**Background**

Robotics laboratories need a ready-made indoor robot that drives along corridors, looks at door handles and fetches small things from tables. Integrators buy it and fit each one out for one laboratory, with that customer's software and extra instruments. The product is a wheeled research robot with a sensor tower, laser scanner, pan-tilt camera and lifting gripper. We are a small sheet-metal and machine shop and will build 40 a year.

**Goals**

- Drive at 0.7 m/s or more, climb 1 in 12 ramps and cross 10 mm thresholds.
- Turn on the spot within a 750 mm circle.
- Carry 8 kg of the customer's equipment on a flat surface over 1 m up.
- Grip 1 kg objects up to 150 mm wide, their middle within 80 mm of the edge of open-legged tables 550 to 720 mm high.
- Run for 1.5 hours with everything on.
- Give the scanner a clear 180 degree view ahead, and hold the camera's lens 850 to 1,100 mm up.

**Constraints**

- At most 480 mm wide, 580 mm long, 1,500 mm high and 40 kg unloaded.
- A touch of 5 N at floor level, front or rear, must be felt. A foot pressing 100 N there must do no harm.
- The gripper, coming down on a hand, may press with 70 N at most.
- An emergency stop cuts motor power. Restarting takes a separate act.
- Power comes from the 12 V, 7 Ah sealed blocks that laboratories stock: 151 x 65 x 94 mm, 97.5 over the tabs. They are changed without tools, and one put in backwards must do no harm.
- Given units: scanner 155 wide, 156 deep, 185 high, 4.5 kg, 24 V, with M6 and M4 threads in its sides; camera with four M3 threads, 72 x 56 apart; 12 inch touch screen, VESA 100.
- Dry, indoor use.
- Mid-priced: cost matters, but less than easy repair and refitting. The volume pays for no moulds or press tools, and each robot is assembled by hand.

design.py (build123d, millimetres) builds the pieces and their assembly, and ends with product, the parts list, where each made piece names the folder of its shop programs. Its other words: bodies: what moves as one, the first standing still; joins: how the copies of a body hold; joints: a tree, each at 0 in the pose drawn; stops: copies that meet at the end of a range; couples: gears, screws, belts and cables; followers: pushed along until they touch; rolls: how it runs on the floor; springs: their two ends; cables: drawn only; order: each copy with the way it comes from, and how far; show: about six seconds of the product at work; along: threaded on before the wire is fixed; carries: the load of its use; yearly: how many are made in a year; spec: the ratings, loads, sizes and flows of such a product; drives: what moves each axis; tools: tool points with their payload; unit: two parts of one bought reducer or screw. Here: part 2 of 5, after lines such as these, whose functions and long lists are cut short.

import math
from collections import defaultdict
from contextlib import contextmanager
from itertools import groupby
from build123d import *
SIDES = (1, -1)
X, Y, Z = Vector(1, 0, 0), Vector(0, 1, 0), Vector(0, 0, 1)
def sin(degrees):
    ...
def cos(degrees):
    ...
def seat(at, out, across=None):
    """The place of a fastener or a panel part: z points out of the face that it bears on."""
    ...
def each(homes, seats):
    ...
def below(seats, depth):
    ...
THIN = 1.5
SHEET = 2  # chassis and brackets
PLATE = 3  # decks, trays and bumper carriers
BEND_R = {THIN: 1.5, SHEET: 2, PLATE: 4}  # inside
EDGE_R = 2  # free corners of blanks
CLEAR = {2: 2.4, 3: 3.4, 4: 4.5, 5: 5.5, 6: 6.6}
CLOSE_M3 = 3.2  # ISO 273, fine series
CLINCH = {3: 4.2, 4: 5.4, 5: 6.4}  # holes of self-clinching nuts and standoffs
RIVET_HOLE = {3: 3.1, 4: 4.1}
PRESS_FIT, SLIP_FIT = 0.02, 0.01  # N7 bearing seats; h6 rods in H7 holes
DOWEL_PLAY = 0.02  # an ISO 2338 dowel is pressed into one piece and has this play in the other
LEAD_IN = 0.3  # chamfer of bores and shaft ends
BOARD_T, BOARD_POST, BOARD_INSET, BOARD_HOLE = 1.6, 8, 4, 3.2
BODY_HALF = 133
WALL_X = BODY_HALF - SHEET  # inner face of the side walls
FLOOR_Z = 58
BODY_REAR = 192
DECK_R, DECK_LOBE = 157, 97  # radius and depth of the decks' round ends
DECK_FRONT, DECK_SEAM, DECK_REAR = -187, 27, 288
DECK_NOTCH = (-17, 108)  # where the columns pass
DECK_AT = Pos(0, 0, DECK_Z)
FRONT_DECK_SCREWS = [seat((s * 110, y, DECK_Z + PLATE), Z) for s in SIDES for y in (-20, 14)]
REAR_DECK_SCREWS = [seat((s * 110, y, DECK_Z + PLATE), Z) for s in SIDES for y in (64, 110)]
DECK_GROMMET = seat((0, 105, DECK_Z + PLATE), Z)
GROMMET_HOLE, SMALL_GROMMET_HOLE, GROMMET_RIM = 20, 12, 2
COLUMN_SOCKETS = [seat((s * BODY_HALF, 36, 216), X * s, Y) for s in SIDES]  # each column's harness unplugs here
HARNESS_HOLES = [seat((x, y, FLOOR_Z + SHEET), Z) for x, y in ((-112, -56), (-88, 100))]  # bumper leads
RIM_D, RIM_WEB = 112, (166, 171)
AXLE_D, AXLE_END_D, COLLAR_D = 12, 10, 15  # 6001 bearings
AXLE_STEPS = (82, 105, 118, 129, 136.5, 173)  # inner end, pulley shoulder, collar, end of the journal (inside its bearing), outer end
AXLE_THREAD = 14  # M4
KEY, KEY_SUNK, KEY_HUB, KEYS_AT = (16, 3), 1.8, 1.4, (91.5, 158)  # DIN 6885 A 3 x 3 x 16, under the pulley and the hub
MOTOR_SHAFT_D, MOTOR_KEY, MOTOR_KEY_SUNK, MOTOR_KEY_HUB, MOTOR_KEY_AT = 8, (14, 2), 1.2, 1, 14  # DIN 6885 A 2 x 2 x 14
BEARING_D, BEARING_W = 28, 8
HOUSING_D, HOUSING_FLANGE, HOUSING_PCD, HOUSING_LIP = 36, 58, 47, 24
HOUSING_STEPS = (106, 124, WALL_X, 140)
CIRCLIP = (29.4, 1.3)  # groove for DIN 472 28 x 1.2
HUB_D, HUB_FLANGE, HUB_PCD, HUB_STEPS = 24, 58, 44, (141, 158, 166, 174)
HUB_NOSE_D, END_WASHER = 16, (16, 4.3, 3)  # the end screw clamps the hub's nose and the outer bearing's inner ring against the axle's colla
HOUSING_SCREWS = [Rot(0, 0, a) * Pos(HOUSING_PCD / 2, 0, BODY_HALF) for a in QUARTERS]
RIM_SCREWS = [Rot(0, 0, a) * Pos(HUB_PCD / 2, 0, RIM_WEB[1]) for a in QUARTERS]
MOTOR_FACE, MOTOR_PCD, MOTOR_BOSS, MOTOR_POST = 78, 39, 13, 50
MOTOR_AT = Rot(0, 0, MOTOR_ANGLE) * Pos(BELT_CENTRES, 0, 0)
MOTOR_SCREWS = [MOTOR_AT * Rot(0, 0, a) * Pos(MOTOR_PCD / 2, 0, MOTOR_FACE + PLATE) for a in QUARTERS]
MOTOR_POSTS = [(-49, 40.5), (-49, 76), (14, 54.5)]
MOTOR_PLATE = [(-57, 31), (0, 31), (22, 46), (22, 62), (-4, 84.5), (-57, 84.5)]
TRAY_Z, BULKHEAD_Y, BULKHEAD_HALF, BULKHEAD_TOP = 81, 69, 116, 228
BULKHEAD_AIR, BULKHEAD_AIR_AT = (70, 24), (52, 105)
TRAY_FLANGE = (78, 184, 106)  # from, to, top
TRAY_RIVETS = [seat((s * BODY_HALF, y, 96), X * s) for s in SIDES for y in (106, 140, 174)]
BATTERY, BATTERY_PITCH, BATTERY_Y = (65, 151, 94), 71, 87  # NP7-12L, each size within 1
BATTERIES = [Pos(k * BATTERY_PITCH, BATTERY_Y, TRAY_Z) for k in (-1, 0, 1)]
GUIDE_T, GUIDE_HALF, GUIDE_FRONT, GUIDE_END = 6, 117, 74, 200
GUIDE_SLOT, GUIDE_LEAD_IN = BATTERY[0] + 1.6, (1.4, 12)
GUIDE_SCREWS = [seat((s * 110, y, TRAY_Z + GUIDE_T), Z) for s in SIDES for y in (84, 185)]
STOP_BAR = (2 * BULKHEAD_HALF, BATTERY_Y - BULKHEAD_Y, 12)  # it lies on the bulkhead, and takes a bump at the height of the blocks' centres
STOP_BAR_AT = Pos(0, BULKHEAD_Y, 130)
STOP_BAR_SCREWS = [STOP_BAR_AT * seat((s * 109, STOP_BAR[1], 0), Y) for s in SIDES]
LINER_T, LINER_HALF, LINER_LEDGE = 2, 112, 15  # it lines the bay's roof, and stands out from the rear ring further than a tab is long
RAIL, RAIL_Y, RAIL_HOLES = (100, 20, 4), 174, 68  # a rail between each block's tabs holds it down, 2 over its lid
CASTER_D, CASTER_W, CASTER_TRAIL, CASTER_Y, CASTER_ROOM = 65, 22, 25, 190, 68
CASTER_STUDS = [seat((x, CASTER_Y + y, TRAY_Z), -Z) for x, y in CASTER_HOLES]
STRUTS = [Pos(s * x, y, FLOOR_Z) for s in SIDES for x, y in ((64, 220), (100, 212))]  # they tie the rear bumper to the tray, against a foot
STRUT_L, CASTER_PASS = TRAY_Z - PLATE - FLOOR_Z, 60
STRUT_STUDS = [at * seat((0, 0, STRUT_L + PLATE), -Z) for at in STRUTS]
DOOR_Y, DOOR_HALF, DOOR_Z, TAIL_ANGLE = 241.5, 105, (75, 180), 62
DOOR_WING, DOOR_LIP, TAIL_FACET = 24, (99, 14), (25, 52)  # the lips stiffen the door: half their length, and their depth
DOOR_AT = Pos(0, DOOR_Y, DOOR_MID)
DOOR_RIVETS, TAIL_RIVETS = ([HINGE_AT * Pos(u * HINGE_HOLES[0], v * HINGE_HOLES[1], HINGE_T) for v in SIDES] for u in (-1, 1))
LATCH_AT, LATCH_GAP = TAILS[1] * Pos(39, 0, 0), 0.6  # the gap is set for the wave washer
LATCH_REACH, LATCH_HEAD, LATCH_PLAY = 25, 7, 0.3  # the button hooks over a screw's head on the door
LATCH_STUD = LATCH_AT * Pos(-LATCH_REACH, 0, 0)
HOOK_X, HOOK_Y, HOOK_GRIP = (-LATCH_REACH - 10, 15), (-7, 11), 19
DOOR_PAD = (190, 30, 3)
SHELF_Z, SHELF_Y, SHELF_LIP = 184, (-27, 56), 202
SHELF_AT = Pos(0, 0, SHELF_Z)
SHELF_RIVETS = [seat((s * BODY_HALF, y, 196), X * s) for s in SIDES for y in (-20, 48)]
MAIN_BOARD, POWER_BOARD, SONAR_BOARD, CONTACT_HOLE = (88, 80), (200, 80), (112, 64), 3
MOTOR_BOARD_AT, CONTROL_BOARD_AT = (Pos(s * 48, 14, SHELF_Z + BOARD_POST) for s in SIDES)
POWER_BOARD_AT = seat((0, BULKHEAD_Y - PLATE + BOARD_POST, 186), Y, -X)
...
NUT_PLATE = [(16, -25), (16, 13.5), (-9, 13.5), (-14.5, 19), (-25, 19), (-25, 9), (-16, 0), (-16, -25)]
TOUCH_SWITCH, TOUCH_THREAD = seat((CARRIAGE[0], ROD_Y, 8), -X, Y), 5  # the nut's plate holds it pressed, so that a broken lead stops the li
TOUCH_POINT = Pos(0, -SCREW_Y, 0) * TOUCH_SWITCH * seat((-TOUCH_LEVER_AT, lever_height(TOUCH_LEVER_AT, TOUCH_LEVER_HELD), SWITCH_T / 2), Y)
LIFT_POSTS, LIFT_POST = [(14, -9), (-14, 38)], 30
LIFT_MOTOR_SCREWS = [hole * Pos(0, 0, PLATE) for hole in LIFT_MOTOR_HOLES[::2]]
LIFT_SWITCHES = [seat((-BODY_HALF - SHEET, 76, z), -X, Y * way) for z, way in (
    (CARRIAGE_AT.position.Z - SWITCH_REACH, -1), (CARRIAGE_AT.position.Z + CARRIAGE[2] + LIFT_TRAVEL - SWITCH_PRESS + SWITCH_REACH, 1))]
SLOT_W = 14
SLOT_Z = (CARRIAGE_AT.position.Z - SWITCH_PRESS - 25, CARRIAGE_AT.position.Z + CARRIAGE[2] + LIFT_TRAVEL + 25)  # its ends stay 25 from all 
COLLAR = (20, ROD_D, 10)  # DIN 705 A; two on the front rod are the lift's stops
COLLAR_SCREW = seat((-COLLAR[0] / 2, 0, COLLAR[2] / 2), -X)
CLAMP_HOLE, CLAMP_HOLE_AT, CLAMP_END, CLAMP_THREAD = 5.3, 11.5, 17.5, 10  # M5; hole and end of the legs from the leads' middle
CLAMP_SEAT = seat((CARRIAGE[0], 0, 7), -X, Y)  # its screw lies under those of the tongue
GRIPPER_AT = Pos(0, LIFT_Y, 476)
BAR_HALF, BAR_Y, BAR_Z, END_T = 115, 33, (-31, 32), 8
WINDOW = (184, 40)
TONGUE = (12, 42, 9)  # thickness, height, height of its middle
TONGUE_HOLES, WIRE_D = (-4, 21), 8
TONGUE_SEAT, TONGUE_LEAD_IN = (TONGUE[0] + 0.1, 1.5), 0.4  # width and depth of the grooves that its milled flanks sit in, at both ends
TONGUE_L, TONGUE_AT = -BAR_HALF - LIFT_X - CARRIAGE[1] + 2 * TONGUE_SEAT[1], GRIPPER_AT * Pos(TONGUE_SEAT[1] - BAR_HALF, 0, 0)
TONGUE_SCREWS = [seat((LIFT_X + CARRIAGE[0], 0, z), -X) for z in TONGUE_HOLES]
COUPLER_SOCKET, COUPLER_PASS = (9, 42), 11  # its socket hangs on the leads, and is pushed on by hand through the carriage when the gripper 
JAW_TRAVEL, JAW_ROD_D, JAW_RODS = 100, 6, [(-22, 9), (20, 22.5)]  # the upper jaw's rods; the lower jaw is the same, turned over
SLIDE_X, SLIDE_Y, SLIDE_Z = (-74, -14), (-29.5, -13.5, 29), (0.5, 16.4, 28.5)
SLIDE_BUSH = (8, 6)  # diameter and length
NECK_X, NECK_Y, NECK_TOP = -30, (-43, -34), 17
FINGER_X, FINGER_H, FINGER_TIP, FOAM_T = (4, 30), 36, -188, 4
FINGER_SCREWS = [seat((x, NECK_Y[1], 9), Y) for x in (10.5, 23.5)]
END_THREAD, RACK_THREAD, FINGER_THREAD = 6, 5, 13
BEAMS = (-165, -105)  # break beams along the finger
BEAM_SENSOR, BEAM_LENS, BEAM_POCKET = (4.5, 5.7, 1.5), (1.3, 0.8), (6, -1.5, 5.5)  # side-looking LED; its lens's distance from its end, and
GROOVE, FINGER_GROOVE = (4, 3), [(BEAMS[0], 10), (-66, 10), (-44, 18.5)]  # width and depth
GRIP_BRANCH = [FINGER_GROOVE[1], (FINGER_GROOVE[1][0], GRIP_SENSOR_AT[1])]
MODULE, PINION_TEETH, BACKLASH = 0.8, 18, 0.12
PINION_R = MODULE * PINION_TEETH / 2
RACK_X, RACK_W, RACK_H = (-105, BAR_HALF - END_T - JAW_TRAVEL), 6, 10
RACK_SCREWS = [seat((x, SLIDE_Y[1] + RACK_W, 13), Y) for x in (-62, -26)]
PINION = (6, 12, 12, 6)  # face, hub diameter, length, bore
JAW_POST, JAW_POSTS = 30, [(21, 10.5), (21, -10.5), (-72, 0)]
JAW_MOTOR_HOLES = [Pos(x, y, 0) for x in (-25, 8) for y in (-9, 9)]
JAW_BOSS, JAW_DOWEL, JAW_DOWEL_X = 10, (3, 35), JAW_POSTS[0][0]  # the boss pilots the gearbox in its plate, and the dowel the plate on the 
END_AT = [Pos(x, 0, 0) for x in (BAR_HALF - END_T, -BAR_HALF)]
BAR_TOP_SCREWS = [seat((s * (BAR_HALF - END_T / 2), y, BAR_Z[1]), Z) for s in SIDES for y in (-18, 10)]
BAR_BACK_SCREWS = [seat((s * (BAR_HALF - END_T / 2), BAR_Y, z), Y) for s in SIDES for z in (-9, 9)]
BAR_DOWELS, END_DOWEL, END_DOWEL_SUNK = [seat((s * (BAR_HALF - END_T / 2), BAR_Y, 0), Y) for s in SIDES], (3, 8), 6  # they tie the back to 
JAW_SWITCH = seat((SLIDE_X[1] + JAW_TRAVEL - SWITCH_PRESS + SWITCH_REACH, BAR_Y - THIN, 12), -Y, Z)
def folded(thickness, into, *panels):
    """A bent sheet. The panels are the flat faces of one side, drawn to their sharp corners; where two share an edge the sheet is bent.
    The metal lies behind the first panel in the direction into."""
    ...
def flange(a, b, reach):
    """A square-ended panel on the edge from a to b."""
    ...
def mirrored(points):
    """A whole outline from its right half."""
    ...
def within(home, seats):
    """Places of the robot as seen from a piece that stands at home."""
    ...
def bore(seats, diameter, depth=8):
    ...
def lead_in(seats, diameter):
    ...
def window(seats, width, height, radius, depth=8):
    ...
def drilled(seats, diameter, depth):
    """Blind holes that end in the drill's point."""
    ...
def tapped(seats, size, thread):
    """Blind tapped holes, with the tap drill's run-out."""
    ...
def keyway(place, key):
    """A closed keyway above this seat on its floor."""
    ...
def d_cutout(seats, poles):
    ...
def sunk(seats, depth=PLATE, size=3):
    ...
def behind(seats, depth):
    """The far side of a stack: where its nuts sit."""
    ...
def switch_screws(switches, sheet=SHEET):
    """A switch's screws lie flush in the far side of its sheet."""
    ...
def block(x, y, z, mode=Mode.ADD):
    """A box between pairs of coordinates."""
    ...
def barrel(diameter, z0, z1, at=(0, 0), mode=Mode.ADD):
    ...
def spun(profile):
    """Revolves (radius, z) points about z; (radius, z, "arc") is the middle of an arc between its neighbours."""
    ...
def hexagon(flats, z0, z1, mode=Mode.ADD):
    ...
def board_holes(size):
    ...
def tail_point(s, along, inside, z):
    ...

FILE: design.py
def make_battery_tray():
    (start, end, top), side = TRAY_FLANGE, WALL_X - PLATE
    corner = (side - DOOR_HALF + PLATE * sin(TAIL_ANGLE)) / cos(TAIL_ANGLE)  # where the tail meets the side
    edge = [(side, BULKHEAD_Y, TRAY_Z), *[tail_point(1, along, PLATE, TRAY_Z) for along in (corner, 1.7)]]
    panels = [mirrored(edge), flange((-BULKHEAD_HALF, BULKHEAD_Y, TRAY_Z), (BULKHEAD_HALF, BULKHEAD_Y, TRAY_Z), Z * (BULKHEAD_TOP - TRAY_Z))]
    for s in SIDES:
        panels.append(flange((s * side, start, TRAY_Z), (s * side, end, TRAY_Z), Z * (top - TRAY_Z)))
        panels.append(flange(*[tail_point(s, u, PLATE, TRAY_Z) for u in TAIL_FACET], Z * (DOOR_Z[1] - TRAY_Z)))
    with BuildPart() as tray:
        add(folded(PLATE, -Z, *panels))
        bore(TRAY_RIVETS, RIVET_HOLE[4])
        bore(TAIL_RIVETS, RIVET_HOLE[3])
        bore([LATCH_AT], CLINCH[4])
        bore(each([POWER_BOARD_AT], board_holes(POWER_BOARD)) + GUIDE_SCREWS + below(STOP_BAR_SCREWS, STOP_BAR[1]), CLINCH[3], 12)
        bore(behind(CASTER_STUDS + STRUT_STUDS, 0), 5)
        window([seat((s * BULKHEAD_AIR_AT[0], BULKHEAD_Y, BULKHEAD_AIR_AT[1]), Y, X) for s in SIDES], *BULKHEAD_AIR, 8)
        window([seat((0, BULKHEAD_Y, BULKHEAD_TOP), Y, X)], 160, 24, 6)  # the leads cross here
    return tray.part


def make_battery_guide():
    length, half, (flare, taper) = GUIDE_END - GUIDE_FRONT, GUIDE_SLOT / 2, GUIDE_LEAD_IN
    with BuildPart() as guide:
        with BuildSketch():
            with Locations((0, length / 2)):
                RectangleRounded(2 * GUIDE_HALF, length, EDGE_R)
            with Locations(*[(b.position.X, 0) for b in BATTERIES]):
                Polygon(*mirrored([(half, BATTERY_Y - GUIDE_FRONT), (half, length - taper), (half + flare, length)]), align=None, mode=Mode.SUBTRACT)
        extrude(amount=GUIDE_T)
        bore(within(Pos(0, GUIDE_FRONT, TRAY_Z), GUIDE_SCREWS), CLEAR[3])
    return guide.part


def make_battery_stop():
    with BuildPart() as bar:
        Box(*STOP_BAR, align=(Align.CENTER, Align.MIN, Align.CENTER))
        bore(within(STOP_BAR_AT, STOP_BAR_SCREWS), CLEAR[3], STOP_BAR[1])
    return bar.part


def make_battery_liner():
    with BuildPart() as liner:
        with BuildSketch() as outline:
            Circle(RING_R + LINER_LEDGE)
            with Locations((0, RING_END)):
                Rectangle(2 * LINER_HALF, RING_R, align=(Align.CENTER, Align.MAX), mode=Mode.INTERSECT)
            fillet(outline.vertices(), EDGE_R)
        extrude(amount=LINER_T)
        bore(within(LINER_AT, RAIL_SCREWS), CLEAR[3])
    return liner.part


def make_battery_rail():
    with BuildPart() as rail:
        with BuildSketch():
            SlotOverall(*RAIL[:2])
        extrude(amount=RAIL[2])
        sunk(RAIL_SINKS, RAIL[2])
    return rail.part


def make_battery_door():
    half = (DOOR_Z[1] - DOOR_Z[0]) / 2
    top = half - THIN  # underside of the upper lip, which points outward: no metal reaches over the tabs of a block that is put in back to front
    wings = [flange((s * DOOR_HALF, 0, -half), (s * DOOR_HALF, 0, half), Vector(s * cos(TAIL_ANGLE), -sin(TAIL_ANGLE)) * DOOR_WING) for s in SIDES]
    lips = [flange((-DOOR_LIP[0], 0, z), (DOOR_LIP[0], 0, z), Y * s * DOOR_LIP[1]) for s, z in zip(SIDES, (top, -half))]
    with BuildPart() as door:
        add(folded(THIN, -Y, flange((-DOOR_HALF, 0, -half), (DOOR_HALF, 0, -half), Z * (half + top)), *wings, *lips))
        bore(within(DOOR_AT, [LATCH_STUD]), CLINCH[4])
        bore(within(DOOR_AT, DOOR_RIVETS), RIVET_HOLE[3])
        window([seat((x, 0, 30), Y, X) for x in range(-75, 76, 30)], 22, 4, 1.9)  # the batteries breathe
    return door.part


def make_door_pad():
    with BuildPart() as pad:
        with BuildSketch():
            RectangleRounded(*DOOR_PAD[:2], EDGE_R)
        extrude(amount=DOOR_PAD[2])
    return pad.part


def make_turn_button():
    (tip, heel), (low, high), radius = HOOK_X, HOOK_Y, LATCH_HEAD / 2 + LATCH_PLAY
    with BuildPart() as button:
        add(folded(PLATE, Z, flange((tip, low, 0), (tip, high, 0), X * (heel - tip)), flange((heel, low, 0), (heel, high, 0), Z * HOOK_GRIP)))
        with BuildSketch():  # the hook's mouth opens downward, so that its weight shuts it too
            with Locations((-LATCH_REACH, -LATCH_PLAY)):
                Circle(radius)
                Polygon((-radius, 0), (-radius, low), (radius + 2.5, low), (radius, 0), align=None)
        extrude(amount=PLATE, mode=Mode.SUBTRACT)
        bore([Pos(0, 0, PLATE)], 4.3)
    return button.part


def make_board_shelf():
    front, rear = SHELF_Y
    lips = [flange((s * WALL_X, front, 0), (s * WALL_X, rear, 0), Z * (SHELF_LIP - SHELF_Z)) for s in SIDES]
    with BuildPart() as shelf:
        add(folded(SHEET, Z, flange((-WALL_X, front, 0), (WALL_X, front, 0), Y * (rear - front)), *lips))
        bore(within(SHELF_AT, SHELF_RIVETS), RIVET_HOLE[3])
        bore(within(SHELF_AT, each([MOTOR_BOARD_AT, CONTROL_BOARD_AT], board_holes(MAIN_BOARD))), CLINCH[3], 12)
        window([Pos(s * 108, 14, SHEET) for s in SIDES], 20, 56, 6)  # air for the motors
    return shelf.part


def deck_end(tip, depth):
    """The round end of a deck, from its right corner to its left; the corners lie depth further along y than the tip."""
    half = math.sqrt(DECK_R ** 2 - (DECK_R - abs(depth)) ** 2)
    return (half, tip + depth), (0, tip), (-half, tip + depth)


def deck_outline(*ends, waist):
    """One or two round ends, joined by the right half's corners."""
    with BuildSketch() as outline:
        with BuildLine():
            for end in ends:
                ThreePointArc(*end)
            if len(ends) == 1:
                Polyline(*mirrored([ends[0][0], *waist]))
            else:
                for s in SIDES:
                    Polyline(*[(s * x, y) for x, y in [ends[0][0], *waist, ends[1][0]]])
        make_face()
        fillet(outline.vertices(), EDGE_R)
    return outline.sketch


def make_front_deck():
    x, notch = BODY_HALF - 0.4, DECK_NOTCH[0]
    with BuildPart() as deck:
        extrude(deck_outline(deck_end(DECK_FRONT, DECK_LOBE), waist=[(140, notch), (x, notch), (x, DECK_SEAM - 1)]), PLATE, dir=Z)
        bore(within(DECK_AT, FRONT_DECK_SCREWS), CLEAR[4])
        sunk(within(DECK_AT, each(RINGS[:1], RING_SCREWS)))
    return deck.part


def make_rear_deck():
    x, notch = BODY_HALF - 0.4, DECK_NOTCH[1]
    with BuildPart() as deck:
        extrude(deck_outline(deck_end(DECK_REAR, -DECK_LOBE), waist=[(140, notch), (x, notch), (x, DECK_SEAM + 1)]), PLATE, dir=Z)
        bore(within(DECK_AT, REAR_DECK_SCREWS + CONVERTER_SCREWS), CLEAR[4])
        bore(within(DECK_AT, each(LASER_BRACKETS, LASER_FOOT_SCREWS)), CLINCH[5])
        bore(within(DECK_AT, [DECK_GROMMET]), GROMMET_HOLE)
        sunk(within(DECK_AT, each(RINGS[1:2], RING_SCREWS)))
    return deck.part


def make_laser_bracket():
    width, height, foot = LASER_BRACKET
    with BuildPart() as bracket:
        add(folded(PLATE, -X, flange((PLATE, -width / 2, 0), (PLATE, width / 2, 0), Z * height), flange((PLATE, -width / 2, 0), (PLATE, width / 2, 0), X * -foot)))
        bore(LASER_SCREWS, CLEAR[6])
        bore(LASER_SMALL_SCREWS, CLEAR[4])
        bore(LASER_FOOT_SCREWS, CLEAR[5])
    return bracket.part


def make_board(size, contacts=()):
    with BuildPart() as board:
        with BuildSketch():
            RectangleRounded(*size, EDGE_R)
        extrude(amount=BOARD_T)
        bore(board_holes(size), BOARD_HOLE)
        if contacts:
            bore([Pos(c.position) for c in contacts], CONTACT_HOLE)
    return board.part


def make_power_board():
    return make_board(POWER_BOARD, within(POWER_BOARD_AT, CONTACTS))


def make_motor_board():
    return make_board(MAIN_BOARD)


def make_controller_board():
    return make_board(MAIN_BOARD)


def make_sonar_board():
    return make_board(SONAR_BOARD)


# The wheel drives

def axle_profile():
    """(radius, z) from the inner end to the outer."""
    inner, pulley, collar, collar_end, hub, outer = (z - AXLE_STEPS[0] for z in AXLE_STEPS)
    end, journal, ring, lead = AXLE_END_D / 2 - 0.01, AXLE_D / 2 + 0.005, COLLAR_D / 2, 0.5
    return [(end - lead, inner), (end, lead), (end, pulley), (journal - 0.3, pulley), (journal, pulley + 0.3), (journal, collar), (ring, collar), (ring, collar_end),
            (journal, collar_end), (journal, hub - 0.3), (journal - 0.3, hub), (end, hub), (end, outer - lead), (end - lead, outer)]


AXLE_KEYS = [seat((AXLE_END_D / 2 - KEY_SUNK, 0, z), X, Z) for z in KEYS_AT]
MOTOR_KEY_SEAT = seat((MOTOR_SHAFT_D / 2 - MOTOR_KEY_SUNK, 0, MOTOR_KEY_AT), X, Z)


def make_axle():
    length, start = AXLE_STEPS[-1] - AXLE_STEPS[0], AXLE_STEPS[0]
    with BuildPart() as axle:
        spun([(0, 0), *axle_profile(), (0, length)])
        for key in AXLE_KEYS:
            keyway(Pos(0, 0, -start) * key, KEY)
        tapped([Pos(0, 0, length)], 4, AXLE_THREAD)
    return axle.part


HOUSING_GROOVE = AXLE_STEPS[2] - BEARING_W - 0.1 - HOUSING_STEPS[0]  # the circlip's far flank
HOUSING_SEAT = AXLE_STEPS[3] + BEARING_W - HOUSING_STEPS[0]  # the lip that the outer bearing stops on


def flanged_profile(body, flange_d, steps):
    """(radius, z) of a sleeve with a flange and a lead-in at each end."""
    _, collar, face, end = (z - steps[0] for z in steps)
    return [(body / 2 - 0.5, 0), (body / 2, 0.5), (body / 2, collar), (flange_d / 2, collar), (flange_d / 2, face), (body / 2, face), (body / 2, end - 1), (body / 2 - 1, end)]


HOUSING_OUTSIDE, HUB_OUTSIDE = flanged_profile(HOUSING_D, HOUSING_FLANGE, HOUSING_STEPS), flanged_profile(HUB_D, HUB_FLANGE, HUB_STEPS)
HUB_FOOT = AXLE_STEPS[3] + BEARING_W - HUB_STEPS[0]  # the face on the bearing's inner ring
HUB_NOSE = [(HUB_NOSE_D / 2 - LEAD_IN, HUB_FOOT), (HUB_NOSE_D / 2, HUB_FOOT + LEAD_IN), (HUB_NOSE_D / 2, 0)]
HOUSING_R = (BEARING_D - PRESS_FIT) / 2
HOUSING_INSIDE = [(HOUSING_R + 0.5, 0), (HOUSING_R, 0.5), (HOUSING_R, HOUSING_SEAT), (HOUSING_LIP / 2, HOUSING_SEAT), (HOUSING_LIP / 2, HOUSING_OUTSIDE[-1][1])]


def make_bearing_housing():
    with BuildPart() as housing:
        spun(HOUSING_OUTSIDE + HOUSING_INSIDE[::-1])
        barrel(CIRCLIP[0], HOUSING_GROOVE - CIRCLIP[1], HOUSING_GROOVE, mode=Mode.SUBTRACT)
        bore(below(HOUSING_SCREWS, HOUSING_STEPS[0] + SHEET), 4, HOUSING_STEPS[2] - HOUSING_STEPS[1])
    return housing.part


def make_wheel_hub():
    hole, end = AXLE_END_D / 2, HUB_OUTSIDE[-1][1]
    with BuildPart() as hub:
        spun([(hole + 0.4, HUB_FOOT), *HUB_NOSE, *HUB_OUTSIDE, (hole, end), (hole, HUB_FOOT + 0.4)])
        block((0, hole + KEY_HUB), (-KEY[1] / 2, KEY[1] / 2), (HUB_FOOT, end), Mode.SUBTRACT)
        bore(below(RIM_SCREWS, HUB_STEPS[0]), 5, RIM_WEB[1] - HUB_STEPS[1])
    return hub.part


def make_motor_plate():
    with BuildPart() as plate:
        with BuildSketch() as outline:
            Polygon(*MOTOR_PLATE, align=None)
            fillet(outline.vertices(), 6)
        extrude(amount=PLATE)
        bore([MOTOR_AT * Pos(0, 0, PLATE)], MOTOR_BOSS + 0.3)
        bore(below(MOTOR_SCREWS, MOTOR_FACE) + [Pos(*at, PLATE) for at in MOTOR_POSTS], CLEAR[4])
    return plate.part


# The sonar rings

def ring_corners(inset=0):
    """The ring's outline from its left end round the front to its right end."""
    radius, half = (RING_R - inset) / cos(RING_FACET / 2), RING_HALF - inset
    last = -(RING_R - inset - half * sin(50)) / cos(50)
    front = [(radius * sin(a), -radius * cos(a)) for a in range(-2 * RING_FACET, 2 * RING_FACET + 1, RING_FACET)]
    return [(-half, RING_END), (-half, last), *front, (half, last), (half, RING_END)]


def make_sonar_band():
    corners, (width, reach) = ring_corners(), RING_TAB
    facets = [flange((*a, 0), (*b, 0), Z * RING_H) for a, b in zip(corners, corners[1:])]
    tabs = [[(tab * Pos(u, RING_H / 2, w)).position for u, w in ((-width / 2, 0), (width / 2, 0), (width / 2, -reach), (-width / 2, -reach))] for tab in RING_TABS]
    with BuildPart() as band:
        add(folded(THIN, X, *facets, *tabs))
        bore(SONARS, SONAR_HOLE, THIN)
        bore(RING_SCREWS, CLEAR[3])
    return band.part


def make_sonar_floor():
    with BuildPart() as floor:
        add(folded(THIN, Z, ring_corners(THIN + 0.3)))
        bore(within(RING_FLOOR_AT, RING_SCREWS + each([SONAR_BOARD_AT], board_holes(SONAR_BOARD))), CLINCH[3], RING_H + PLATE)
        bore(within(RINGS[1] * RING_FLOOR_AT, behind(LINER_POSTS, 0)), CLINCH[3])
        bore(within(RING_FLOOR_AT, CAMERA_SCREWS), CLEAR[3])
        bore(within(RING_FLOOR_AT, behind(MICROPHONES, 0)), MICROPHONE_D + 0.2)
    return floor.part


# The bumpers

def on_flange(pad, along, down=0):
    return (pad * Pos(along, PAD_DROP - down, -FLANGE_SET)).position


def make_carrier(home, screws, rear_edge, end_reach, sensors=()):
    """A plate with two tabs behind each pad; rear_edge is the right half of its outline behind the last pad."""
    angles = (0, *PAD_ANGLES)
    corners = [on_flange(pad, PAD_PITCH / 2 - FLANGE_SET * math.tan(math.radians(b - a) / 2)) for pad, a, b in zip(PADS[2:], angles, angles[1:])]
    outline = mirrored([*corners, on_flange(PADS[-1], end_reach), *[(home.inverse() * Pos(x, y, FLOOR_Z)).position for x, y in rear_edge]])
    tabs = [(pad, hand * a, hand * b) for pad, hand in zip(PADS, PAD_HANDS) for a, b in PAD_TABS]
    with BuildPart() as carrier:
        add(folded(PLATE, -Z, outline, *[flange(on_flange(pad, a), on_flange(pad, b), Z * -PAD_TAB_H) for pad, a, b in tabs]))
        with BuildSketch() as rim:  # between the tabs the plate runs out flat to the pads' backs, and takes a blow in its own plane
            Polygon(*[tuple(p)[:2] for p in outline], align=None)
            fillet(rim.vertices(), EDGE_R)
            for pad, a, b in tabs:
                with Locations(pad * seat(((a + b) / 2, PAD_DROP, -FLANGE_SET), Y, X)):
                    Rectangle(abs(b - a) + PAD_RELIEF, 2 * (BEND_R[PLATE] + PLATE), mode=Mode.SUBTRACT)
        extrude(amount=PLATE, dir=-Z)
        with Locations(*[pad * seat((end + math.copysign(PAD_RELIEF / 2, end - other), PAD_DROP, -FLANGE_SET), Y, X) for pad, a, b in tabs for end, other in ((a, b), (b, a))]):
            Box(PAD_RELIEF, 2 * (BEND_R[PLATE] + 1.5 * PLATE), 3 * PLATE, mode=Mode.SUBTRACT)  # bend reliefs
        bore(each(PADS, PAD_PINS), PAD_PIN_D + PAD_PIN_PLAY, PLATE)
        bore(behind(PAD_POSTS, 0), CLINCH[3], PLATE)
        sunk(switch_screws(PAD_SWITCHES, PLATE), PLATE, 2)
        bore(within(home, screws), CLEAR[4])
        if sensors:
            bore(within(home, each(sensors, SENSOR_FOOT_SCREWS)), CLINCH[4])
            bore(within(home, HARNESS_HOLES[:1]), GROMMET_HOLE + 2 * GROMMET_RIM)
            bore(within(home, each(sensors, [SENSOR_LEAD])), SMALL_GROMMET_HOLE)
            bore(within(home, below(COMPUTER_SCREWS[::2], -PLATE)), 10)  # room for the heads of the computer's front screws
            bore(within(home, behind(SKID_STUDS, 0)), 5)
        else:
            bore(within(home, [Pos(0, CASTER_Y, FLOOR_Z)]), 2 * CASTER_PASS, PLATE)
            bore(within(home, STRUTS), CLEAR[5])
            bore(within(home, behind(SIDE_SKID_STUDS, 0)), 5)
    return carrier.part

def make_front_carrier():
    return make_carrier(BUMPERS[0], CARRIER_SCREWS[0], [WHEEL_ARCH, (BODY_HALF - 6, -36)], 25.5, TABLE_SENSORS)


def make_rear_carrier():
    return make_carrier(BUMPERS[1], CARRIER_SCREWS[1], [(-188, BODY_REAR), (-BODY_HALF, BODY_REAR), (-BODY_HALF + 6, CASTER_Y - CASTER_PASS - 10)], 46)


def make_skid():
    (width, depth, thickness), straight = SKID, PAD[0] / 2
    with BuildPart() as skid:
        with BuildSketch() as outline:
            Polygon(*mirrored([(straight, 0), (width / 2, (width / 2 - straight) * math.tan(math.radians(PAD_ANGLES[0]))), (width / 2, depth)]), align=None)
            fillet(outline.vertices(), 2 * EDGE_R)
        extrude(amount=thickness)
        sunk(SKID_SCREWS, thickness, 5)
    return skid.part


def make_side_skid():
    diameter, thickness = SIDE_SKID
    with BuildPart() as skid:
        barrel(diameter, 0, thickness)
        sunk([Pos(0, 0, thickness)], thickness, 5)
    return skid.part


PAD_HALF = PAD[0] / 2 - PAD_RUBBER * math.tan(math.radians(PAD_MITRE))  # of the core's front


def pad_relief(x):
    """How far the rocker back has fallen away, so far from the middle."""
    return (abs(x) - PAD_ROCKER[0]) * math.tan(math.radians(PAD_ROCKER[1]))


def pad_outline(tail):
    """(x, z, corner radius) of the core, above its tail or through it."""
    mitre, (width, _, length) = math.tan(math.radians(PAD_MITRE)), PAD_TAIL
    end = (PAD_HALF - (PAD[2] - pad_relief(0)) * mitre) / (1 - mitre * math.tan(math.radians(PAD_ROCKER[1])))
    middle = [(width / 2, pad_relief(width / 2), PAD_TAIL_R), (width / 2, -length, 1)] if tail else [(PAD_ROCKER[0], 0, 0)]
    return mirrored([*middle[::-1], (end, pad_relief(end), 0), (PAD_HALF, PAD[2], 0)])


PAD_POCKETS = [seat((s * PAD_PIN, PAD_PIN_Y, 0), -Z) for s in SIDES]


def make_bumper_pad():
    _, height, depth = PAD
    with BuildPart() as pad:
        for tail, top in ((False, height), (True, PAD_TAIL[1])):
            with BuildSketch(Plane.XZ.offset(height / 2)) as outline:
                Polygon(*[p[:2] for p in pad_outline(tail)], align=None)
                for x, z, radius in pad_outline(tail):
                    if radius:
                        fillet(outline.vertices().sort_by_distance((x, z, 0))[0], radius)
            extrude(amount=top, dir=Y)
        bore(PAD_POCKETS, *PAD_POCKET)  # spring pockets
        bore(PAD_POCKETS, INSERT_D, depth)
        bore([PAD_TAPPET * Pos(0, 0, depth)], 3, depth)
    return pad.part


def make_bumper_rubber():
    with BuildPart() as rubber:
        with BuildSketch():
            RectangleRounded(PAD[0] - 1, PAD[1], 1.5)
            with Locations(PAD_TAPPET):
                Circle(PAD_KEY_HOLE / 2, mode=Mode.SUBTRACT)
        extrude(amount=PAD_RUBBER)
    return rubber.part


def make_spring(sizes, fitted):
    with BuildPart() as spring:
        barrel(sizes["outer"], 0, fitted)
        barrel(sizes["outer"] - 2 * sizes["wire"], 0, fitted, mode=Mode.SUBTRACT)
    return spring.part


def make_bumper_spring():
    return make_spring(PAD_SPRING, PAD_POCKET[1] + PAD_TRAVEL)


def make_sensor_bracket():
    edge = [(SENSOR_BACK * Pos(s * 22, 0, 0)).position for s in SIDES]
    with BuildPart() as bracket:
        add(folded(SHEET, Z, flange(*edge, Y * -(TABLE_SENSOR[1] + SHEET)), flange(*edge, Plane(SENSOR_BACK).z_dir * 42)))
        bore(SENSOR_FOOT_SCREWS, CLEAR[4])
        bore(SENSOR_SCREWS, CLEAR[3], SHEET)
    return bracket.part


# The columns

def make_right_column_cover():
    (_, _), corner, bulge, *_ = COLUMN_SECTION
    ridge = COLUMN_W + (COLUMN_BULGE - COLUMN_W) * TOP_LEAN / bulge[1]  # where the leaning front meets the slanted side, at the top
    walls = [flange((*a, 0), (*b, 0), Z * COLUMN_TOP) for a, b in zip(COLUMN_SECTION[2:], COLUMN_SECTION[3:])]
    slant = [(*corner, 0), (*bulge, 0), (*bulge, COLUMN_TOP), (ridge, TOP_LEAN, COLUMN_TOP), (*corner, KNEE - 6)]
    front = flange((0, 0, 0), (*corner, 0), Z * KNEE)
    top_edge = [(0, TOP_LEAN, COLUMN_TOP), (ridge - 2.2, TOP_LEAN, COLUMN_TOP)]
    grille = [(0, 0, KNEE), (COLUMN_W - 2.5, 0, KNEE), *top_edge[::-1]]
    inside = THIN + 0.4
    lid = [*top_edge, *[(x - inside, y, COLUMN_TOP) for x, y in COLUMN_SECTION[2:4]], (COLUMN_W - inside, COLUMN_D - inside, COLUMN_TOP), (0, COLUMN_D - inside, COLUMN_TOP)]
    with BuildPart() as cover:
        add(folded(THIN, -X, *walls, slant, front, grille, lid))
        bore(each([column_face(1, GRILLE_AT)], GridLocations(*GRILLE_PITCH, *GRILLE_COUNT).local_locations), GRILLE_D, THIN)
        bore(cover_screws(1), CLEAR[3], THIN)
        bore(fishplate_screws(1)[:2], CLEAR[4], THIN)
    return cover.part


def make_left_column_cover():
    with BuildPart() as cover:
        add(mirror(make_right_column_cover(), Plane.YZ, mode=Mode.PRIVATE))
    return cover.part


def leaning(x, y, drop):
    """A point of the foot, which leans forward over the wheel."""
    return x, y - drop * FOOT_SLOPE, -drop


def make_right_foot_cover():
    a, b, c, d, e, f = COLUMN_SECTION
    crease = FOOT_DROP + c[1] / FOOT_SLOPE  # the skirt's front edge is upright, and crosses the first crease here
    hem = (e[0] + 3, e[1] - 10)
    panels = [[(*c, SEAM_GAP), (*d, SEAM_GAP), (*d, SKIRT_DROP), (c[0], c[1] + (SKIRT_DROP - crease) * FOOT_SLOPE, SKIRT_DROP), (*c, crease)],
              [(*b, SEAM_GAP), (*c, SEAM_GAP), (*c, crease), (*b, FOOT_DROP)],
              [(*d, SEAM_GAP), (*e, SEAM_GAP), (*e, FOOT_DROP), (*hem, FOOT_DROP + 14), (*hem, SKIRT_DROP), (*d, SKIRT_DROP)],
              *[[(*p, SEAM_GAP), (*q, SEAM_GAP), (*q, FOOT_DROP), (*p, FOOT_DROP)] for p, q in ((a, b), (e, f))]]
    with BuildPart() as cover:
        add(folded(THIN, -X, *[[leaning(*p) for p in panel] for panel in panels]))
        bore(foot_screws(1), CLEAR[3], THIN)
        bore(fishplate_screws(1)[2:], CLEAR[4], THIN)
    return cover.part


def make_left_foot_cover():
    with BuildPart() as cover:
        add(mirror(make_right_foot_cover(), Plane.YZ, mode=Mode.PRIVATE))
    return cover.part


def make_fishplate():
    width, reach = FISHPLATE
    spine = [(COLUMN_D / 2, reach), (COLUMN_D / 2, 0), leaning(0, COLUMN_D / 2, reach)[1:]]
    with BuildPart() as plate:
        with BuildSketch(Plane.YZ) as outline:
            Polygon(*[(y + s * width / 2, z) for s in SIDES for y, z in spine[::-s]], align=None)
            fillet(outline.vertices(), 2 * EDGE_R)
        extrude(amount=SHEET / 2, both=True)
        bore(within(Pos(COLUMN_BULGE - SHEET / 2, 0, 0), fishplate_screws(1)), CLINCH[4])
    return plate.part


def column_blank(s):
    """The inner wall of a column with its flanges and the holes that both columns have."""
    inset, reach = THIN * math.hypot(1, FOOT_SLOPE), X * s * COLUMN_FLANGE
    front, rear, top, bottom = THIN, COLUMN_D - THIN, COLUMN_TOP - 2, FOOT_DROP - 4
    shift = (inset - THIN) / FOOT_SLOPE

    def speaker_edge(z):
        return 0, (z - KNEE) * TOP_SLOPE + SPEAKER_SET * math.hypot(1, TOP_SLOPE), z

    step = KNEE + 48
    wall = [leaning(0, inset, bottom), leaning(0, COLUMN_D - inset, bottom), (0, rear, shift), (0, rear, top), speaker_edge(top), speaker_edge(step),
            (0, 48 * TOP_SLOPE + 2, step), (0, front, KNEE - 2), (0, front, -shift)]
    flanges = [flange((0, front, 6), (0, front, KNEE - 6), reach), flange((0, rear, 6), (0, rear, top - 2), reach),
               *[flange(leaning(0, y, 8), leaning(0, y, bottom - 8), reach) for y in (inset, COLUMN_D - inset)],
               flange(speaker_edge(KNEE + 70), speaker_edge(KNEE + 124), X * s * 56)]
    home = COLUMNS[s < 0]
    front_dowel, rear_dowel = within(home, below(COLUMN_DOWELS[s < 0], -SHEET))
    with BuildPart() as plate:
        add(folded(SHEET, X * s, wall, *flanges))
        bore(cover_screws(s) + foot_screws(s) + speaker_screws(s), CLINCH[3])
        bore([column_face(s, SPEAKER_AT, SPEAKER_SET)], SPEAKER_CUT, SHEET)
        bore(within(home, COLUMN_SCREWS[s < 0]), CLEAR[5])
        bore(within(home, BEAM_SCREWS[s < 0]), CLEAR[4])
        bore([front_dowel], COLUMN_DOWEL[0] + DOWEL_PLAY)
        with BuildSketch(Plane(rear_dowel.position, rear_dowel.position - front_dowel.position, X * s)):
            SlotOverall(*COLUMN_SLOT)
        extrude(amount=-SHEET, mode=Mode.SUBTRACT)
        window(within(home, below([COLUMN_SOCKETS[s < 0]], -SHEET)), *COLUMN_WINDOW, EDGE_R)
        bore(within(home, [BEAM_PASS[s < 0]]), GROMMET_HOLE)
    return plate.part


def make_right_column_plate():
    panel = {name: COLUMNS[0].inverse() * at for name, at in PANEL.items()}
    with BuildPart() as plate:
        add(column_blank(1))
        bore([panel["stop"]], 22.3)
        bore([panel["laser"]], SMALL_GROMMET_HOLE)
        bore([panel[name] for name in ("reset", "motors", "aux")], 7.2)
        bore([panel[name] for name in ("keyboard", "mouse", "video")], 12.3)
        d_cutout(within(COLUMNS[0], [SERIAL_AT]), 9)
    return plate.part


def make_left_column_plate():
    with BuildPart() as plate:
        add(column_blank(-1))
        window(within(COLUMNS[1], [seat((-BODY_HALF, LIFT_Y, sum(SLOT_Z) / 2), X, Y)]), SLOT_W, SLOT_Z[1] - SLOT_Z[0], 1)
        bore(within(COLUMNS[1], each([LOWER_BLOCK_AT, UPPER_BLOCK_AT], BLOCK_SCREWS)), CLEAR[4])
        sunk(within(COLUMNS[1], switch_screws(LIFT_SWITCHES)), SHEET, 2)
    return plate.part


# The head

def make_crossbeam():
    top = BEAM_H - SHEET
    panels = [flange((-BODY_HALF + 5, 0, 0), (BODY_HALF - 5, 0, 0), Y * BEAM_D)]
    for y, way in ((0, 1), (BEAM_D, -1)):
        panels.append(flange((-BODY_HALF, y, 0), (BODY_HALF, y, 0), Z * top))
        panels.append(flange((-BODY_HALF + 8, y, top), (BODY_HALF - 8, y, top), Y * -way * BEAM_LIP))
        panels += [flange((s * BODY_HALF, y, 7), (s * BODY_HALF, y, BEAM_H - 7), Y * way * BEAM_TAB) for s in SIDES]
    with BuildPart() as beam:
        add(folded(SHEET, Z, *panels))
        bore(within(BEAM_AT, BEAM_SCREWS[0] + BEAM_SCREWS[1]), CLINCH[4])
        bore(within(BEAM_AT, UPPER_DECK_SCREWS), CLINCH[4])
        bore(within(BEAM_AT, BEAM_WIRE_HOLES), GROMMET_HOLE)
        bore(each([seat((-108, 0, 24), -Y, X)], GridLocations(*GRILLE_PITCH, 4, 3).local_locations), GRILLE_D)  # air holes
    return beam.part


def make_upper_deck():
    front, notch, notch_end, rear = UPPER_DECK
    x = BODY_HALF - 0.4
    with BuildPart() as deck:
        extrude(deck_outline(deck_end(front, DECK_LOBE), deck_end(rear, notch_end - rear), waist=[(140, notch), (x, notch), (x, notch_end)]), PLATE, dir=Z)
        bore(within(UPPER_DECK_AT, POST_SCREWS + UPPER_DECK_SCREWS), CLEAR[4])
        bore(within(UPPER_DECK_AT, [UPPER_GROMMET]), GROMMET_HOLE)
        bore(within(UPPER_DECK_AT, below(DECK_RAIL_SCREWS, DECK_RAIL[2])), CLINCH[3])
        sunk(within(UPPER_DECK_AT, each(RINGS[2:], RING_SCREWS)))
    return deck.part


def make_deck_rail():
    with BuildPart() as rail:
        with BuildSketch():
            SlotOverall(*DECK_RAIL[:2])
        extrude(amount=DECK_RAIL[2])
        sunk(within(DECK_RAIL_AT, DECK_RAIL_SCREWS), DECK_RAIL[2])
    return rail.part


def make_screen_plate():
    width, top, bottom = SCREEN_PLATE
    diameter, pitch, count = SCREEN_VENTS
    with BuildPart() as plate:
        with BuildSketch():
            with Locations((0, (top + bottom) / 2)):
                RectangleRounded(width, top - bottom, EDGE_R)
            with Locations((0, 2.5)), GridLocations(*pitch, *count):
                Circle(diameter / 2, mode=Mode.SUBTRACT)
        extrude(amount=SHEET)
        bore(VESA_SCREWS, CLEAR[4])
    return plate.part


def make_screen_post():
    face = (POST_AT.inverse() * SCREEN_AT * Pos(0, 0, SHEET)).position  # a point on the screen plate
    slope = math.tan(math.radians(SCREEN_LEAN))
    top_depth, knee = face.Y + (face.Z - POST_H) * slope, face.Z - (POST_D - face.Y) / slope
    half = POST_W / 2
    panels = [flange((-half, 0, 0), (half, 0, 0), Z * POST_H), flange((-half + 5, 0, POST_H), (half - 5, 0, POST_H), Y * (top_depth - 0.3))]
    for s in SIDES:
        panels.append([(s * half, y, z) for y, z in ((0, SHEET), (POST_D, SHEET), (POST_D, knee), (top_depth, POST_H), (0, POST_H))])
        panels.append(flange((s * half, 7, SHEET), (s * half, 60, SHEET), X * s * 22))
    with BuildPart() as post:
        add(folded(SHEET, Y, *panels))
        bore(within(POST_AT, POST_SCREWS), CLINCH[4])
    return post.part


# The lift

def make_lift_block(upper):
    height, (_, seat_d, seat_h) = LIFT_BLOCK[2], LIFT_BEARING
    *rods, screw = [seat((0, y, 0), -Z) if upper else Pos(0, y, height) for y in (ROD_Y, -ROD_Y, SCREW_Y)]
    with BuildPart() as part:
        with BuildSketch():
            RectangleRounded(*LIFT_BLOCK[:2], EDGE_R)
        extrude(amount=height)
        bore(rods, ROD_D, height)
        bore(ROD_SCREWS, 4, LIFT_BLOCK[1] / 2 - ROD_Y)
        bore([screw], SCREW_PASS, height)
        bore([screw], LIFT_SEAT_D, seat_h)
        lead_in(rods, ROD_D)
        lead_in([screw], seat_d)
        tapped(below(BLOCK_SCREWS, SHEET), 4, BLOCK_THREAD)
        if upper:
            tapped([Pos(*at, height) for at in LIFT_POSTS], 4, BLOCK_THREAD)
    return part.part


def make_lower_lift_block():
    return make_lift_block(False)


def make_upper_lift_block():
    return make_lift_block(True)


CARRIAGE_HOLES = within(CARRIAGE_AT, each([GRIPPER_AT], TONGUE_SCREWS))
CARRIAGE_WIRE = CARRIAGE_AT.inverse() * GRIPPER_AT * seat((LIFT_X + CARRIAGE[0], 0, TONGUE[2]), -X)
CARRIAGE_THREADS = within(CARRIAGE_AT, each([NUT_AT], [*NUT_GUIDES, NUT_STOP]))
TOUCH_THREADS = below(each([TOUCH_SWITCH], SWITCH_NUTS), SWITCH_T)


def make_lift_carriage():
    outer, inner, height = CARRIAGE
    bushes, nut = [Pos(0, s * ROD_Y, height) for s in SIDES], [Pos(0, SCREW_Y, height)]
    with BuildPart() as carriage:
        with BuildSketch():
            with Locations(((outer + inner) / 2, 0)):
                RectangleRounded(inner - outer, LIFT_BLOCK[1], EDGE_R)
        extrude(amount=height)
        bore(bushes, BUSH_D, height)
        lead_in(bushes + behind(bushes, height), BUSH_D)
        bore(nut, NUT_BORE, height)
        lead_in(nut + behind(nut, height), NUT_BORE)
        bore([Pos(0, LIGHTENING[0], height)], LIGHTENING[1], height)
        tapped(CARRIAGE_THREADS, 3, CARRIAGE_TAPPED)
        tapped(TOUCH_THREADS, 2, TOUCH_THREAD)
        tapped([CLAMP_SEAT], 5, CLAMP_THREAD)
        block((inner - TONGUE_SEAT[1], inner), [s * TONGUE_SEAT[0] / 2 for s in SIDES], (0, height), Mode.SUBTRACT)
        bore(CARRIAGE_HOLES, CLEAR[5], inner - outer)
        bore([CARRIAGE_WIRE], COUPLER_PASS, inner - outer)
    return carriage.part


TOUCH_TAPPET = seat((*tuple(TOUCH_POINT.position)[:2], -NUT_STACK), -Z)


def make_nut_plate():
    with BuildPart() as plate:
        with BuildSketch(Plane.XY.offset(-NUT_STACK)) as outline:
            Polygon(*NUT_PLATE, align=None)
            fillet(outline.vertices(), EDGE_R)
            Circle(SCREW_D / 2 + 0.5, mode=Mode.SUBTRACT)
        extrude(amount=SHEET)
        bore(below([*NUT_GUIDES, NUT_STOP], -NUT_STACK), GUIDE_PASS)
        bore(NUT_SCREWS, CLOSE_M3)
        bore([TOUCH_TAPPET], CLINCH[3])
    return plate.part


def make_lift_spring():
    return make_spring(NUT_SPRING, NUT_GUIDE_L - NUT_STACK)


def make_lift_tongue():
    thickness, height, middle = TONGUE
    with BuildPart() as tongue:
        block((-TONGUE_L, 0), (-thickness / 2, thickness / 2), (middle - height / 2, middle + height / 2))
        chamfer(tongue.edges().filter_by(Plane.YZ), TONGUE_LEAD_IN)
        bore([seat((0, 0, z), X) for z in TONGUE_HOLES], 5, TONGUE_L)
        bore([seat((0, 0, middle), X)], WIRE_D, TONGUE_L)
    return tongue.part


def make_lift_motor_plate():
    with BuildPart() as plate:
        with BuildSketch():
            with Locations((0, 14.5 - SCREW_Y)):
                RectangleRounded(LIFT_BLOCK[0], 62, 4)
        extrude(amount=PLATE)
        bore([Pos(0, 0, PLATE)], 12.3)
        bore(LIFT_MOTOR_SCREWS, CLEAR[3])
        bore([Pos(-x, y - SCREW_Y, PLATE) for x, y in LIFT_POSTS], CLEAR[4])
    return plate.part


# The gripper

END_RODS = [(y, s * z) for s in SIDES for y, z in JAW_RODS]
END_SCREWS = within(END_AT[0], below(BAR_TOP_SCREWS[:2] + BAR_BACK_SCREWS[:2], THIN))
END_ROD_SCREWS = [seat((END_T / 2, math.copysign(BAR_Y - THIN, y), z), Y * y) for y, z in END_RODS]
END_ROD_WALLS = [BAR_Y - THIN - abs(y) - JAW_ROD_D / 2 for y, _ in END_RODS]
END_DOWEL_SEAT, END_DOWEL_HOLE = END_AT[0].inverse() * BAR_DOWELS[0] * Pos(0, 0, -THIN), (END_DOWEL[0] - PRESS_FIT, END_DOWEL_SUNK + 1.5)


def make_gripper_end():
    (low, high), rods = BAR_Z, [seat((END_T, y, z), X) for y, z in END_RODS]
    with BuildPart() as end:
        with BuildSketch(Plane.YZ):
            with Locations((0, (low + high) / 2)):
                RectangleRounded(2 * (BAR_Y - THIN), high - low - 2 * THIN, EDGE_R)
        extrude(amount=END_T)
        bore(rods, JAW_ROD_D)
        for set_screw, wall in zip(END_ROD_SCREWS, END_ROD_WALLS):
            bore([set_screw], 3, wall + JAW_ROD_D / 2)
        lead_in(rods + behind(rods, END_T), JAW_ROD_D)
        block((0, TONGUE_SEAT[1]), [s * TONGUE_SEAT[0] / 2 for s in SIDES], BAR_Z, Mode.SUBTRACT)
        bore([seat((END_T, 0, z), X) for z in TONGUE_HOLES], CLEAR[5])
        bore([seat((END_T, 0, TONGUE[2]), X)], WIRE_D)
        tapped(END_SCREWS, 3, END_THREAD)
        drilled([END_DOWEL_SEAT], *END_DOWEL_HOLE)
    return end.part


def make_gripper_cover():
    low, high = BAR_Z
    edge = (-BAR_HALF, -BAR_Y, high), (BAR_HALF, -BAR_Y, high)
    with BuildPart() as cover:
        add(folded(THIN, Y, flange(*edge, Z * (low - high)), flange(*edge, Y * 2 * BAR_Y)))
        window([seat((0, -BAR_Y, 0), -Y, X)], *WINDOW, EDGE_R)
        bore(BAR_TOP_SCREWS, CLEAR[3])
    return cover.part


BACK_DOWELS = [*BAR_DOWELS, seat((JAW_DOWEL_X, BAR_Y, 0), Y)]


def make_gripper_back():
    low, high = BAR_Z
    edge = (-BAR_HALF, BAR_Y, low), (BAR_HALF, BAR_Y, low)
    with BuildPart() as back:
        add(folded(THIN, -Y, flange(*edge, Z * (high - low - THIN - 0.3)), flange(*edge, Y * -(2 * BAR_Y - THIN - 0.3))))
        bore(BAR_BACK_SCREWS + below(each(END_AT[:1], END_ROD_SCREWS[1::2]), -THIN), CLEAR[3])  # the right end is locked on its rods through the back
        bore([seat((x, BAR_Y, z), Y) for x, z in JAW_POSTS], CLOSE_M3)
        bore(BACK_DOWELS, JAW_DOWEL[0] + DOWEL_PLAY)
        sunk(switch_screws([JAW_SWITCH], THIN), THIN, 2)
    return back.part


JAW_PLATE_BORES = [(Pos(0, 0, SHEET), JAW_BOSS + 0.05), (Pos(JAW_DOWEL_X, 0, SHEET), JAW_DOWEL[0] - PRESS_FIT)]


def make_jaw_motor_plate():
    (right, high), _, (left, _) = JAW_POSTS
    with BuildPart() as plate:
        with BuildSketch():
            with Locations(((left + right) / 2, 0)):
                RectangleRounded(right - left + 10, 2 * high + 9, 4)
        extrude(amount=SHEET)
        for place, diameter in JAW_PLATE_BORES:
            bore([place], diameter)
        bore(below(JAW_MOTOR_HOLES, -SHEET), CLEAR[3])
        bore([Pos(*at, SHEET) for at in JAW_POSTS], CLOSE_M3)
    return plate.part


def slide_outline():
    """(x, y, corner radius): the block on the rods, the neck through the window and the arm that carries the finger across the middle."""
    (left, right), (front, _, rear), (outer, inner) = SLIDE_X, SLIDE_Y, NECK_Y
    return [(left, front, 1), (left, rear, 1), (right, rear, 1), (right, inner, 3.5), (FINGER_X[1], inner, 1), (FINGER_X[1], outer, 1),
            (FINGER_X[0], outer, 1), (0, outer + 1, 3.5), (NECK_X, outer + 1, 1), (NECK_X, front, 3.5)]


SLIDE_BORES = [[seat((x, y, z), X * way) for y, z in JAW_RODS] for x, way in zip(SLIDE_X, (-1, 1))]  # the left and the right mouths


def make_jaw_slide():
    low, step, high = SLIDE_Z
    with BuildPart() as slide:
        with BuildSketch(Plane.XY.offset(low)) as outline:
            Polygon(*[p[:2] for p in slide_outline()[::-1]], align=None)
            for x, y, radius in slide_outline():
                fillet(outline.vertices().sort_by_distance((x, y, 0))[0], radius)
        extrude(amount=high - low)
        block((SLIDE_X[0], FINGER_X[1]), (NECK_Y[0], SLIDE_Y[0]), (NECK_TOP, high), Mode.SUBTRACT)
        block(SLIDE_X, SLIDE_Y[1:], (low, step), Mode.SUBTRACT)  # room for the rack, the pinion and the motor
        bore(SLIDE_BORES[0], SLIDE_BUSH[0], SLIDE_X[1] - SLIDE_X[0])
        lead_in(SLIDE_BORES[0] + SLIDE_BORES[1], SLIDE_BUSH[0])
        sunk(FINGER_SCREWS, NECK_Y[1] - NECK_Y[0])
        tapped(below(RACK_SCREWS, RACK_W), 3, RACK_THREAD)
    return slide.part


def finger_outline():
    """(x, y) of a finger, from its root on the inner face; the tip is tapered."""
    (inner, outer), root = FINGER_X, NECK_Y[0]
    return [(inner, root), (outer, root), (outer, FINGER_TIP + 12), (outer - 5, FINGER_TIP), (inner, FINGER_TIP)]


FINGER_SLOTS = [(FINGER_GROOVE, *GROOVE), (GRIP_BRANCH, *GROOVE), *[([(y, BEAM_POCKET[1]), (y, FINGER_GROOVE[0][1])], BEAM_POCKET[0], BEAM_POCKET[2]) for y in BEAMS]]


def make_finger():
    with BuildPart() as finger:
        with BuildSketch():
            Polygon(*finger_outline()[::-1], align=None)
        extrude(amount=FINGER_H / 2, both=True)
        tapped(below(FINGER_SCREWS, NECK_Y[1] - NECK_Y[0]), 3, FINGER_THREAD)
        for path, width, depth in FINGER_SLOTS:  # the sensors' pockets open into a groove for their leads, under the foam
            with BuildSketch(Plane.YZ.offset(FINGER_X[0])):
                for a, b in zip(path, path[1:]):
                    SlotCenterPoint((Vector(a) + Vector(b)) / 2, b, width)
            extrude(amount=depth, mode=Mode.SUBTRACT)
    return finger.part


def make_finger_foam():
    with BuildPart() as foam:
        with BuildSketch():
            with Locations((NECK_Y[0] - 2 + (FINGER_TIP - NECK_Y[0] + 2) / 2, 0)):
                RectangleRounded(NECK_Y[0] - 2 - FINGER_TIP, FINGER_H, EDGE_R)
        extrude(amount=FOAM_T)
        bore([Pos(y, 0, FOAM_T) for y in BEAMS], 5)
    return foam.part


def rack_gaps():
    """The middles of the rack's tooth gaps; one lies over the pinion when the jaws are shut."""
    pitch = math.pi * MODULE
    return [k * pitch for k in range(math.ceil(RACK_X[0] / pitch + 0.4), math.floor(RACK_X[1] / pitch - 0.4) + 1)]


def make_rack():
    def half_gap(height):
        return math.pi * MODULE / 4 + BACKLASH / 2 - height * math.tan(math.radians(20))

    tips, roots = PINION_R - MODULE, PINION_R + 1.25 * MODULE
    teeth = [(x + u * half_gap(z - PINION_R), z) for x in rack_gaps() for u, z in ((-1, tips), (-1, roots), (1, roots), (1, tips))]
    with BuildPart() as rack:
        with BuildSketch(Plane.XZ.offset(-SLIDE_Y[1])):
            Polygon((RACK_X[0], tips), *teeth, (RACK_X[1], tips), (RACK_X[1], tips + RACK_H), (RACK_X[0], tips + RACK_H), align=None)
        extrude(amount=-RACK_W)
        bore(RACK_SCREWS, CLEAR[3])
    return rack.part


PINION_SCREW = seat((0, PINION[1] / 2, (PINION[0] + PINION[2]) / 2), Y)

def make_pinion():
    face, hub, length, hole = PINION
    base, root, tip = PINION_R * cos(20), PINION_R - 1.25 * MODULE, PINION_R + MODULE

    def flank(radius, side):
        pressure = math.acos(min(base / radius, 1))
        angle = (math.pi * MODULE / 2 - BACKLASH) / (2 * PINION_R) + math.tan(math.radians(20)) - math.radians(20) - math.tan(pressure) + pressure
        return radius * math.cos(angle), side * radius * math.sin(angle)

    with BuildSketch() as tooth:
        with BuildLine():
            for s in SIDES:
                Spline(*[flank(base + (tip - base) * k / 4, s) for k in range(5)])
            Polyline(flank(base, 1), flank(root - 0.2, 1), flank(root - 0.2, -1), flank(base, -1))
            ThreePointArc(flank(tip, 1), (tip, 0), flank(tip, -1))
        make_face()
    with BuildPart() as pinion:
        with BuildSketch():
            Circle(root)
            with PolarLocations(0, PINION_TEETH):
                add(tooth.sketch)
        extrude(amount=face)
        barrel(hub, face, length)
        barrel(hole, 0, length, mode=Mode.SUBTRACT)
        bore([PINION_SCREW], 3, hub / 2)
    return pinion.part


# Standard parts

HEADS = {"ISO7380": {3: (5.7, 1.65, 2), 4: (7.6, 2.2, 2.5), 5: (9.5, 2.75, 3), 6: (10.5, 3.3, 4)},
         "ISO4762": {2: (3.8, 2, 1.5), 3: (5.5, 3, 2.5), 4: (7, 4, 3), 5: (8.5, 5, 4)},
         "ISO10642": {2: (4.48, 1.24, 1.3), 3: (6.72, 1.86, 2), 5: (11.2, 3.1, 3)},
         "ISO4026": {3: (3, 0, 1.5), 4: (4, 0, 2), 5: (5, 0, 2.5)}}  # head diameter, head height, key


def make_screw(standard, size, length):
    head, height, key = HEADS[standard][size]
    r, lead = size / 2, 0.12 * size
    top = {"ISO7380": [(r, 0), (head / 2, 0), (head / 2, 0.15 * height), (0.43 * head, 0.5 * height), (0.33 * head, 0.8 * height), (0.25 * head, height), (0, height)],
           "ISO4762": [(r, 0), (head / 2, 0), (head / 2, 0.9 * height), (0.45 * head, height), (0, height)],
           "ISO10642": [(r, -height), (head / 2, 0), (0, 0)],
           "ISO4026": [(r, 0), (0, 0)]}[standard]
    with BuildPart() as screw:
        spun([(0, -length), (r - lead, -length), (r, lead - length), *top])
        hexagon(key, top[-1][1] - 0.4 * size, top[-1][1], Mode.SUBTRACT)
    return screw.part


def make_sleeve(outer, inner, length):
    with BuildPart() as sleeve:
        barrel(outer, 0, length)
        if inner:
            barrel(inner, 0, length, mode=Mode.SUBTRACT)
    return sleeve.part


def make_nut(size, flats, height):
    with BuildPart() as nut:
        hexagon(flats, 0, height)
        barrel(size, 0, height, mode=Mode.SUBTRACT)
    return nut.part


def make_lock_nut(size):
    flats, steel, height = {2: (4, 1.6, 2.2), 5: (8, 4.7, 6.2)}[size]
    with BuildPart() as nut:
        hexagon(flats, 0, steel)
        barrel(0.94 * flats, steel, height)
        barrel(size, 0, height, mode=Mode.SUBTRACT)
    return nut.part


def make_clinch_nut(size):
    outer, height = {3: (6.3, 1.5), 4: (7.9, 2), 5: (8.7, 2)}[size]
    with BuildPart() as nut:
        spun([(size / 2, -0.9), (CLINCH[size] / 2, -0.9), (CLINCH[size] / 2, 0), (outer / 2, 0), (outer / 2, height), (size / 2, height)])
    return nut.part


def make_rivet(size, grip):
    head = [(0.875 * size, 0), (0.75 * size, 0.3 * size), (0.45 * size, 0.52 * size), (0, 0.6 * size)]
    with BuildPart() as rivet:
        spun([*[(r, -grip - z) for r, z in head[::-1]], (size / 2, -grip), (size / 2, 0), *head])
    return rivet.part


POST_THREAD = {3: 9, 4: 9, 5: 10}


def make_hex_post(size, flats, length, stud=0):
    with BuildPart() as post:
        hexagon(flats, 0, length)
        bore([Pos(0, 0, length)], size, POST_THREAD[size])
        if stud:
            barrel(size, -stud, 0)
        else:
            bore([Rot(180, 0, 0)], size, POST_THREAD[size])
    return post.part


def make_shoulder_screw(length, thread):
    with BuildPart() as screw:
        spun([(0, -thread), (1.2, -thread), (1.5, 0.3 - thread), (1.5, 0), (PAD_PIN_D / 2, 0), (PAD_PIN_D / 2, length), (3.5, length), (3.5, length + 3), (0, length + 3)])
        hexagon(2, length + 1.5, length + 3, Mode.SUBTRACT)
    return screw.part


def make_circlip():
    with BuildPart() as clip:
        barrel(CIRCLIP[0], 0, 1.2)
        barrel(BEARING_D - 4.4, 0, 1.2, mode=Mode.SUBTRACT)
        block((-2.7, 2.7), (-CIRCLIP[0], 0), (0, 1.2), Mode.SUBTRACT)
    return clip.part


def make_key(size):
    with BuildPart() as key:
        with BuildSketch():
            SlotOverall(*size)
        extrude(amount=size[1])
    return key.part


def make_dowel(diameter, length):
    with BuildPart() as dowel:
        barrel(diameter, 0, length)
        chamfer(dowel.edges().filter_by(GeomType.CIRCLE), diameter / 10)
    return dowel.part


def make_insert():
    with BuildPart() as insert:
        barrel(INSERT_D, -PAD_THREAD, 0)
        barrel(3, -PAD_THREAD, 0, mode=Mode.SUBTRACT)
    return insert.part


def make_collar():
    outer, inner, length = COLLAR
    with BuildPart() as collar:
        add(make_ground_sleeve(outer, inner + 0.02, length))
        bore([COLLAR_SCREW], 5, outer / 2)
    return collar.part
